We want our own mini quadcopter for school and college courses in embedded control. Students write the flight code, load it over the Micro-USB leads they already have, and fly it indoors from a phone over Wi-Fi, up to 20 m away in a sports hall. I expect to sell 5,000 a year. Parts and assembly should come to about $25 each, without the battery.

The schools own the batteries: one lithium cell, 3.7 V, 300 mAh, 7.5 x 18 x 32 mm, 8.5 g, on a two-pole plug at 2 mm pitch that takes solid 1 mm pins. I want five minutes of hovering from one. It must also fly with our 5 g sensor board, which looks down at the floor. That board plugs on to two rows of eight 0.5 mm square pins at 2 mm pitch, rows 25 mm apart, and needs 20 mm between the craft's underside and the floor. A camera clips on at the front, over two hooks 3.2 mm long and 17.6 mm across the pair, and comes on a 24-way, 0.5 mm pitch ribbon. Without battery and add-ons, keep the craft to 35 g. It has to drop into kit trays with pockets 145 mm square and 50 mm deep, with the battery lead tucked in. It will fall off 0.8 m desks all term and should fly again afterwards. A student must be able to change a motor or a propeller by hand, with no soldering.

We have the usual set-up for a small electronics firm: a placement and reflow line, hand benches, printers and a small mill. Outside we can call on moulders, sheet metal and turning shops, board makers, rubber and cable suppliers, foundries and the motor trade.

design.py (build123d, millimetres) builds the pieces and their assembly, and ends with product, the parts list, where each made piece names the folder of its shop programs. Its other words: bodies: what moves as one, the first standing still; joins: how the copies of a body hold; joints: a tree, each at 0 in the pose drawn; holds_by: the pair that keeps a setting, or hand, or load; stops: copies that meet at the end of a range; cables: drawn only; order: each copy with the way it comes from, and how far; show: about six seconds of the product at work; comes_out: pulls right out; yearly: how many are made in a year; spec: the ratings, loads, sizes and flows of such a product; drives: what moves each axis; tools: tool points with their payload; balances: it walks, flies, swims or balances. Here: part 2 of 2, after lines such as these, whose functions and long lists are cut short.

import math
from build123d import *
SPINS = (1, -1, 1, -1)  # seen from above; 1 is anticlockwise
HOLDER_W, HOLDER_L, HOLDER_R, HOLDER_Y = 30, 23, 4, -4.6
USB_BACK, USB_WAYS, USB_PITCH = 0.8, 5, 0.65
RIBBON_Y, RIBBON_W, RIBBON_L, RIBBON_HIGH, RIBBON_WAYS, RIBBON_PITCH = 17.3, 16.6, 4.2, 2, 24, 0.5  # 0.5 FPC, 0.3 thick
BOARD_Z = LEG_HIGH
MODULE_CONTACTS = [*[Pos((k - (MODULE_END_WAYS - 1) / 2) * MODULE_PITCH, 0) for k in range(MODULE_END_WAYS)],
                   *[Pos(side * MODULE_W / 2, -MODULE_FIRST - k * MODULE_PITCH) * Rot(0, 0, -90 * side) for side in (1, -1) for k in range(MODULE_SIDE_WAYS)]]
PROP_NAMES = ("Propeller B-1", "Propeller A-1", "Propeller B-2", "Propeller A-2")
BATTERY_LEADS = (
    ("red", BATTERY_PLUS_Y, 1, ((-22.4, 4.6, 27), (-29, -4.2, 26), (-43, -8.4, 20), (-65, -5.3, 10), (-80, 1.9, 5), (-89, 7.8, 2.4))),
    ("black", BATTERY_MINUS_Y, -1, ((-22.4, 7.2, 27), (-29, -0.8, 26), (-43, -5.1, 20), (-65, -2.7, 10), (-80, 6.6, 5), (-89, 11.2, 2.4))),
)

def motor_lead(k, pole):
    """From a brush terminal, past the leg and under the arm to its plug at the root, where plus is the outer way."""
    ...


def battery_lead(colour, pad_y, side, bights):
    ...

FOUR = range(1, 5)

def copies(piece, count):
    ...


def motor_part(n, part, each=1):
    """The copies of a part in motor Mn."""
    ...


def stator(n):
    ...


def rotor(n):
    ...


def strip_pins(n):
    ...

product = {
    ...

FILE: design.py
    # Cell, plug, lead and fuse are 0.12 ohm. At full throttle late in a flight, 3.7 V, each rotor turns at 24700 rpm, takes 0.64 mN m and lifts 15 g;
    # 18 g on a fresh cell, 13.5 g with hot windings and a worn cell. With its 8.5 g cell the craft weighs 42.5 g: a lift of 1.4 to 1.7 times its weight,
    # or 1.25 to 1.5 with the payload. It hovers on 0.45 mN m a rotor, 0.51 loaded. The speed listed is the motor's free speed.
    "drives": [{"joint": f"M{n}", "by": [*motor_part(n, "can"), *motor_part(n, "shaft")], "rated": 0.00068, "peak": 0.00187, "speed": 50000 * 6} for n in FOUR],
    "tools": [{"on": "Frame board-1", "at": [0, HOLDER_Y, BOARD_Z], "payload_kg": 0.005}],  # a sensor board on the pins
    "balances": True,
    # Rails
    #   VBAT   3.7 V from a 300 mAh cell on the 9 A plug, by the red and black lead and the 6.3 A fuse F1: 2.3 A in a hover, 4.3 A at full throttle
    #          (5 A on a fresh cell), 8 to 9 A if all motors stall. A divider on IO2 reads the cell; the flight code must land at 3.4 V in a hover. VBAT doesn't reach the bare pins.
    #          The cell, a 30 C flight type, is sold and charged apart; it lies in the bay between the sockets, under the holder.
    #   VBUS   5 V, 0.5 A from the USB socket; it feeds the logic only, through a low-leakage diode.
    #   VSYS   from VBUS, or else from the cell by its own 1.5 A fuse F2 and Q5; it sags to 3.1 V at full throttle late in a flight.
    #   +3V3   buck-boost converter U4, 0.5 A from 2.5 V up, proof against a short: radio module U1, inertial sensor U2 (I2C), serial bridge U3, LEDs, pin rows.
    #   +2V8, +1V5   regulators U5 and U6, 50 mA each: the camera socket.
    # Motors, 1.05 A each at full throttle and 2.85 A stalled, by keyed 3 A plugs, between VBAT and a 5.7 A MOSFET with a flyback diode
    #   M1 Q1 IO5 and M3 Q3 IO3 by white and black leads; M2 Q2 IO6 and M4 Q4 IO4 by red and blue leads.
    # There is no brake, encoder or stop button. The reset button, a tumble or a lost link drops all four gates; pulling the plug isolates it.
    "cables": [*[motor_lead(k, pole) for k in range(4) for pole in (0, 1)], *[battery_lead(*lead) for lead in BATTERY_LEADS]],
    "order": [
        {"put": ["Frame board-1"]},
        {"put": ["Radio module-1", "Radio shield-1", *copies("Radio contact", len(MODULE_CONTACTS)), *copies("Radio land", 2), "Radio feed-1", "Radio link-1"],
         "from": [0, 0, 1], "travel": 10},
        {"put": ["USB socket-1", "USB tongue-1", *copies("USB contact", USB_WAYS)], "from": [0, 0, 1], "travel": 10},
        {"put": ["Ribbon socket-1", "Ribbon latch-1", *copies("Ribbon contact", RIBBON_WAYS)], "from": [0, 0, 1], "travel": 10},
        *[{"put": [f"Button-{n}", f"Button plunger-{n}"], "from": [0, 0, 1], "travel": 10} for n in (1, 2)],
        {"put": ["Socket-1", "Socket-2"], "from": [0, 0, 1], "travel": 10},
        {"put": copies("Motor socket", 4), "from": [0, 0, -1], "travel": 10},  # reflowed with the fuses
        {"put": ["Battery plug-1", *copies("Plug contact", 2)], "from": [-1, 0, 0], "travel": 20},  # its two leads are soldered by hand, after reflow
        {"put": copies("Leg", 4), "from": [0, 0, -1], "travel": 15},  # their hooks hold them square while they are soldered, before any rubber is near
        {"put": copies("Grommet", 4), "from": [0, 0, 1], "travel": 10},
        *[{"put": [*stator(n), *rotor(n)], "from": [0, 0, 1], "travel": 20} for n in FOUR],  # the plug goes first through the grommet
        {"put": copies("Motor plug", 4), "from": [0, 0, -1], "travel": 5},
        {"put": copies("Guard", 4), "from": [0, 0, 1], "travel": 10},  # each motor's cap is backed up as for the propellers
        {"put": list(PROP_NAMES), "from": [0, 0, 1], "travel": 10},  # a blade through the leg's window backs up each motor's cap
        *[{"put": [f"Pin carrier-{n}", *strip_pins(n)], "from": [0, 0, 1], "travel": 20} for n in (1, 2)],
        {"group": "holder", "steps": [{"put": ["Holder board-1"]}, {"put": ["Socket-3", "Socket-4"], "from": [0, 0, -1], "travel": 10}]},
        {"put": ["@holder"], "from": [0, 0, 1], "travel": 15},
    ],
    "show": [
        {"light": True, "seconds": 0.4},
        *[{"move": {f"M{n}": 360 * SPINS[n - 1]}, "seconds": 0.5} for n in FOUR],
        {"move": {f"M{n}": 2520 * SPINS[n - 1] for n in FOUR}, "seconds": 2, "steady": True},
        {"move": {f"M{n}": (4320 + 360 * SPINS[n - 1]) * SPINS[n - 1] for n in FOUR}, "seconds": 1.6, "steady": True},
    ],
    "spec": {"grams": 34, "volts": 3.7, "watts": 16},  # the mass is an estimate, without the cell
}
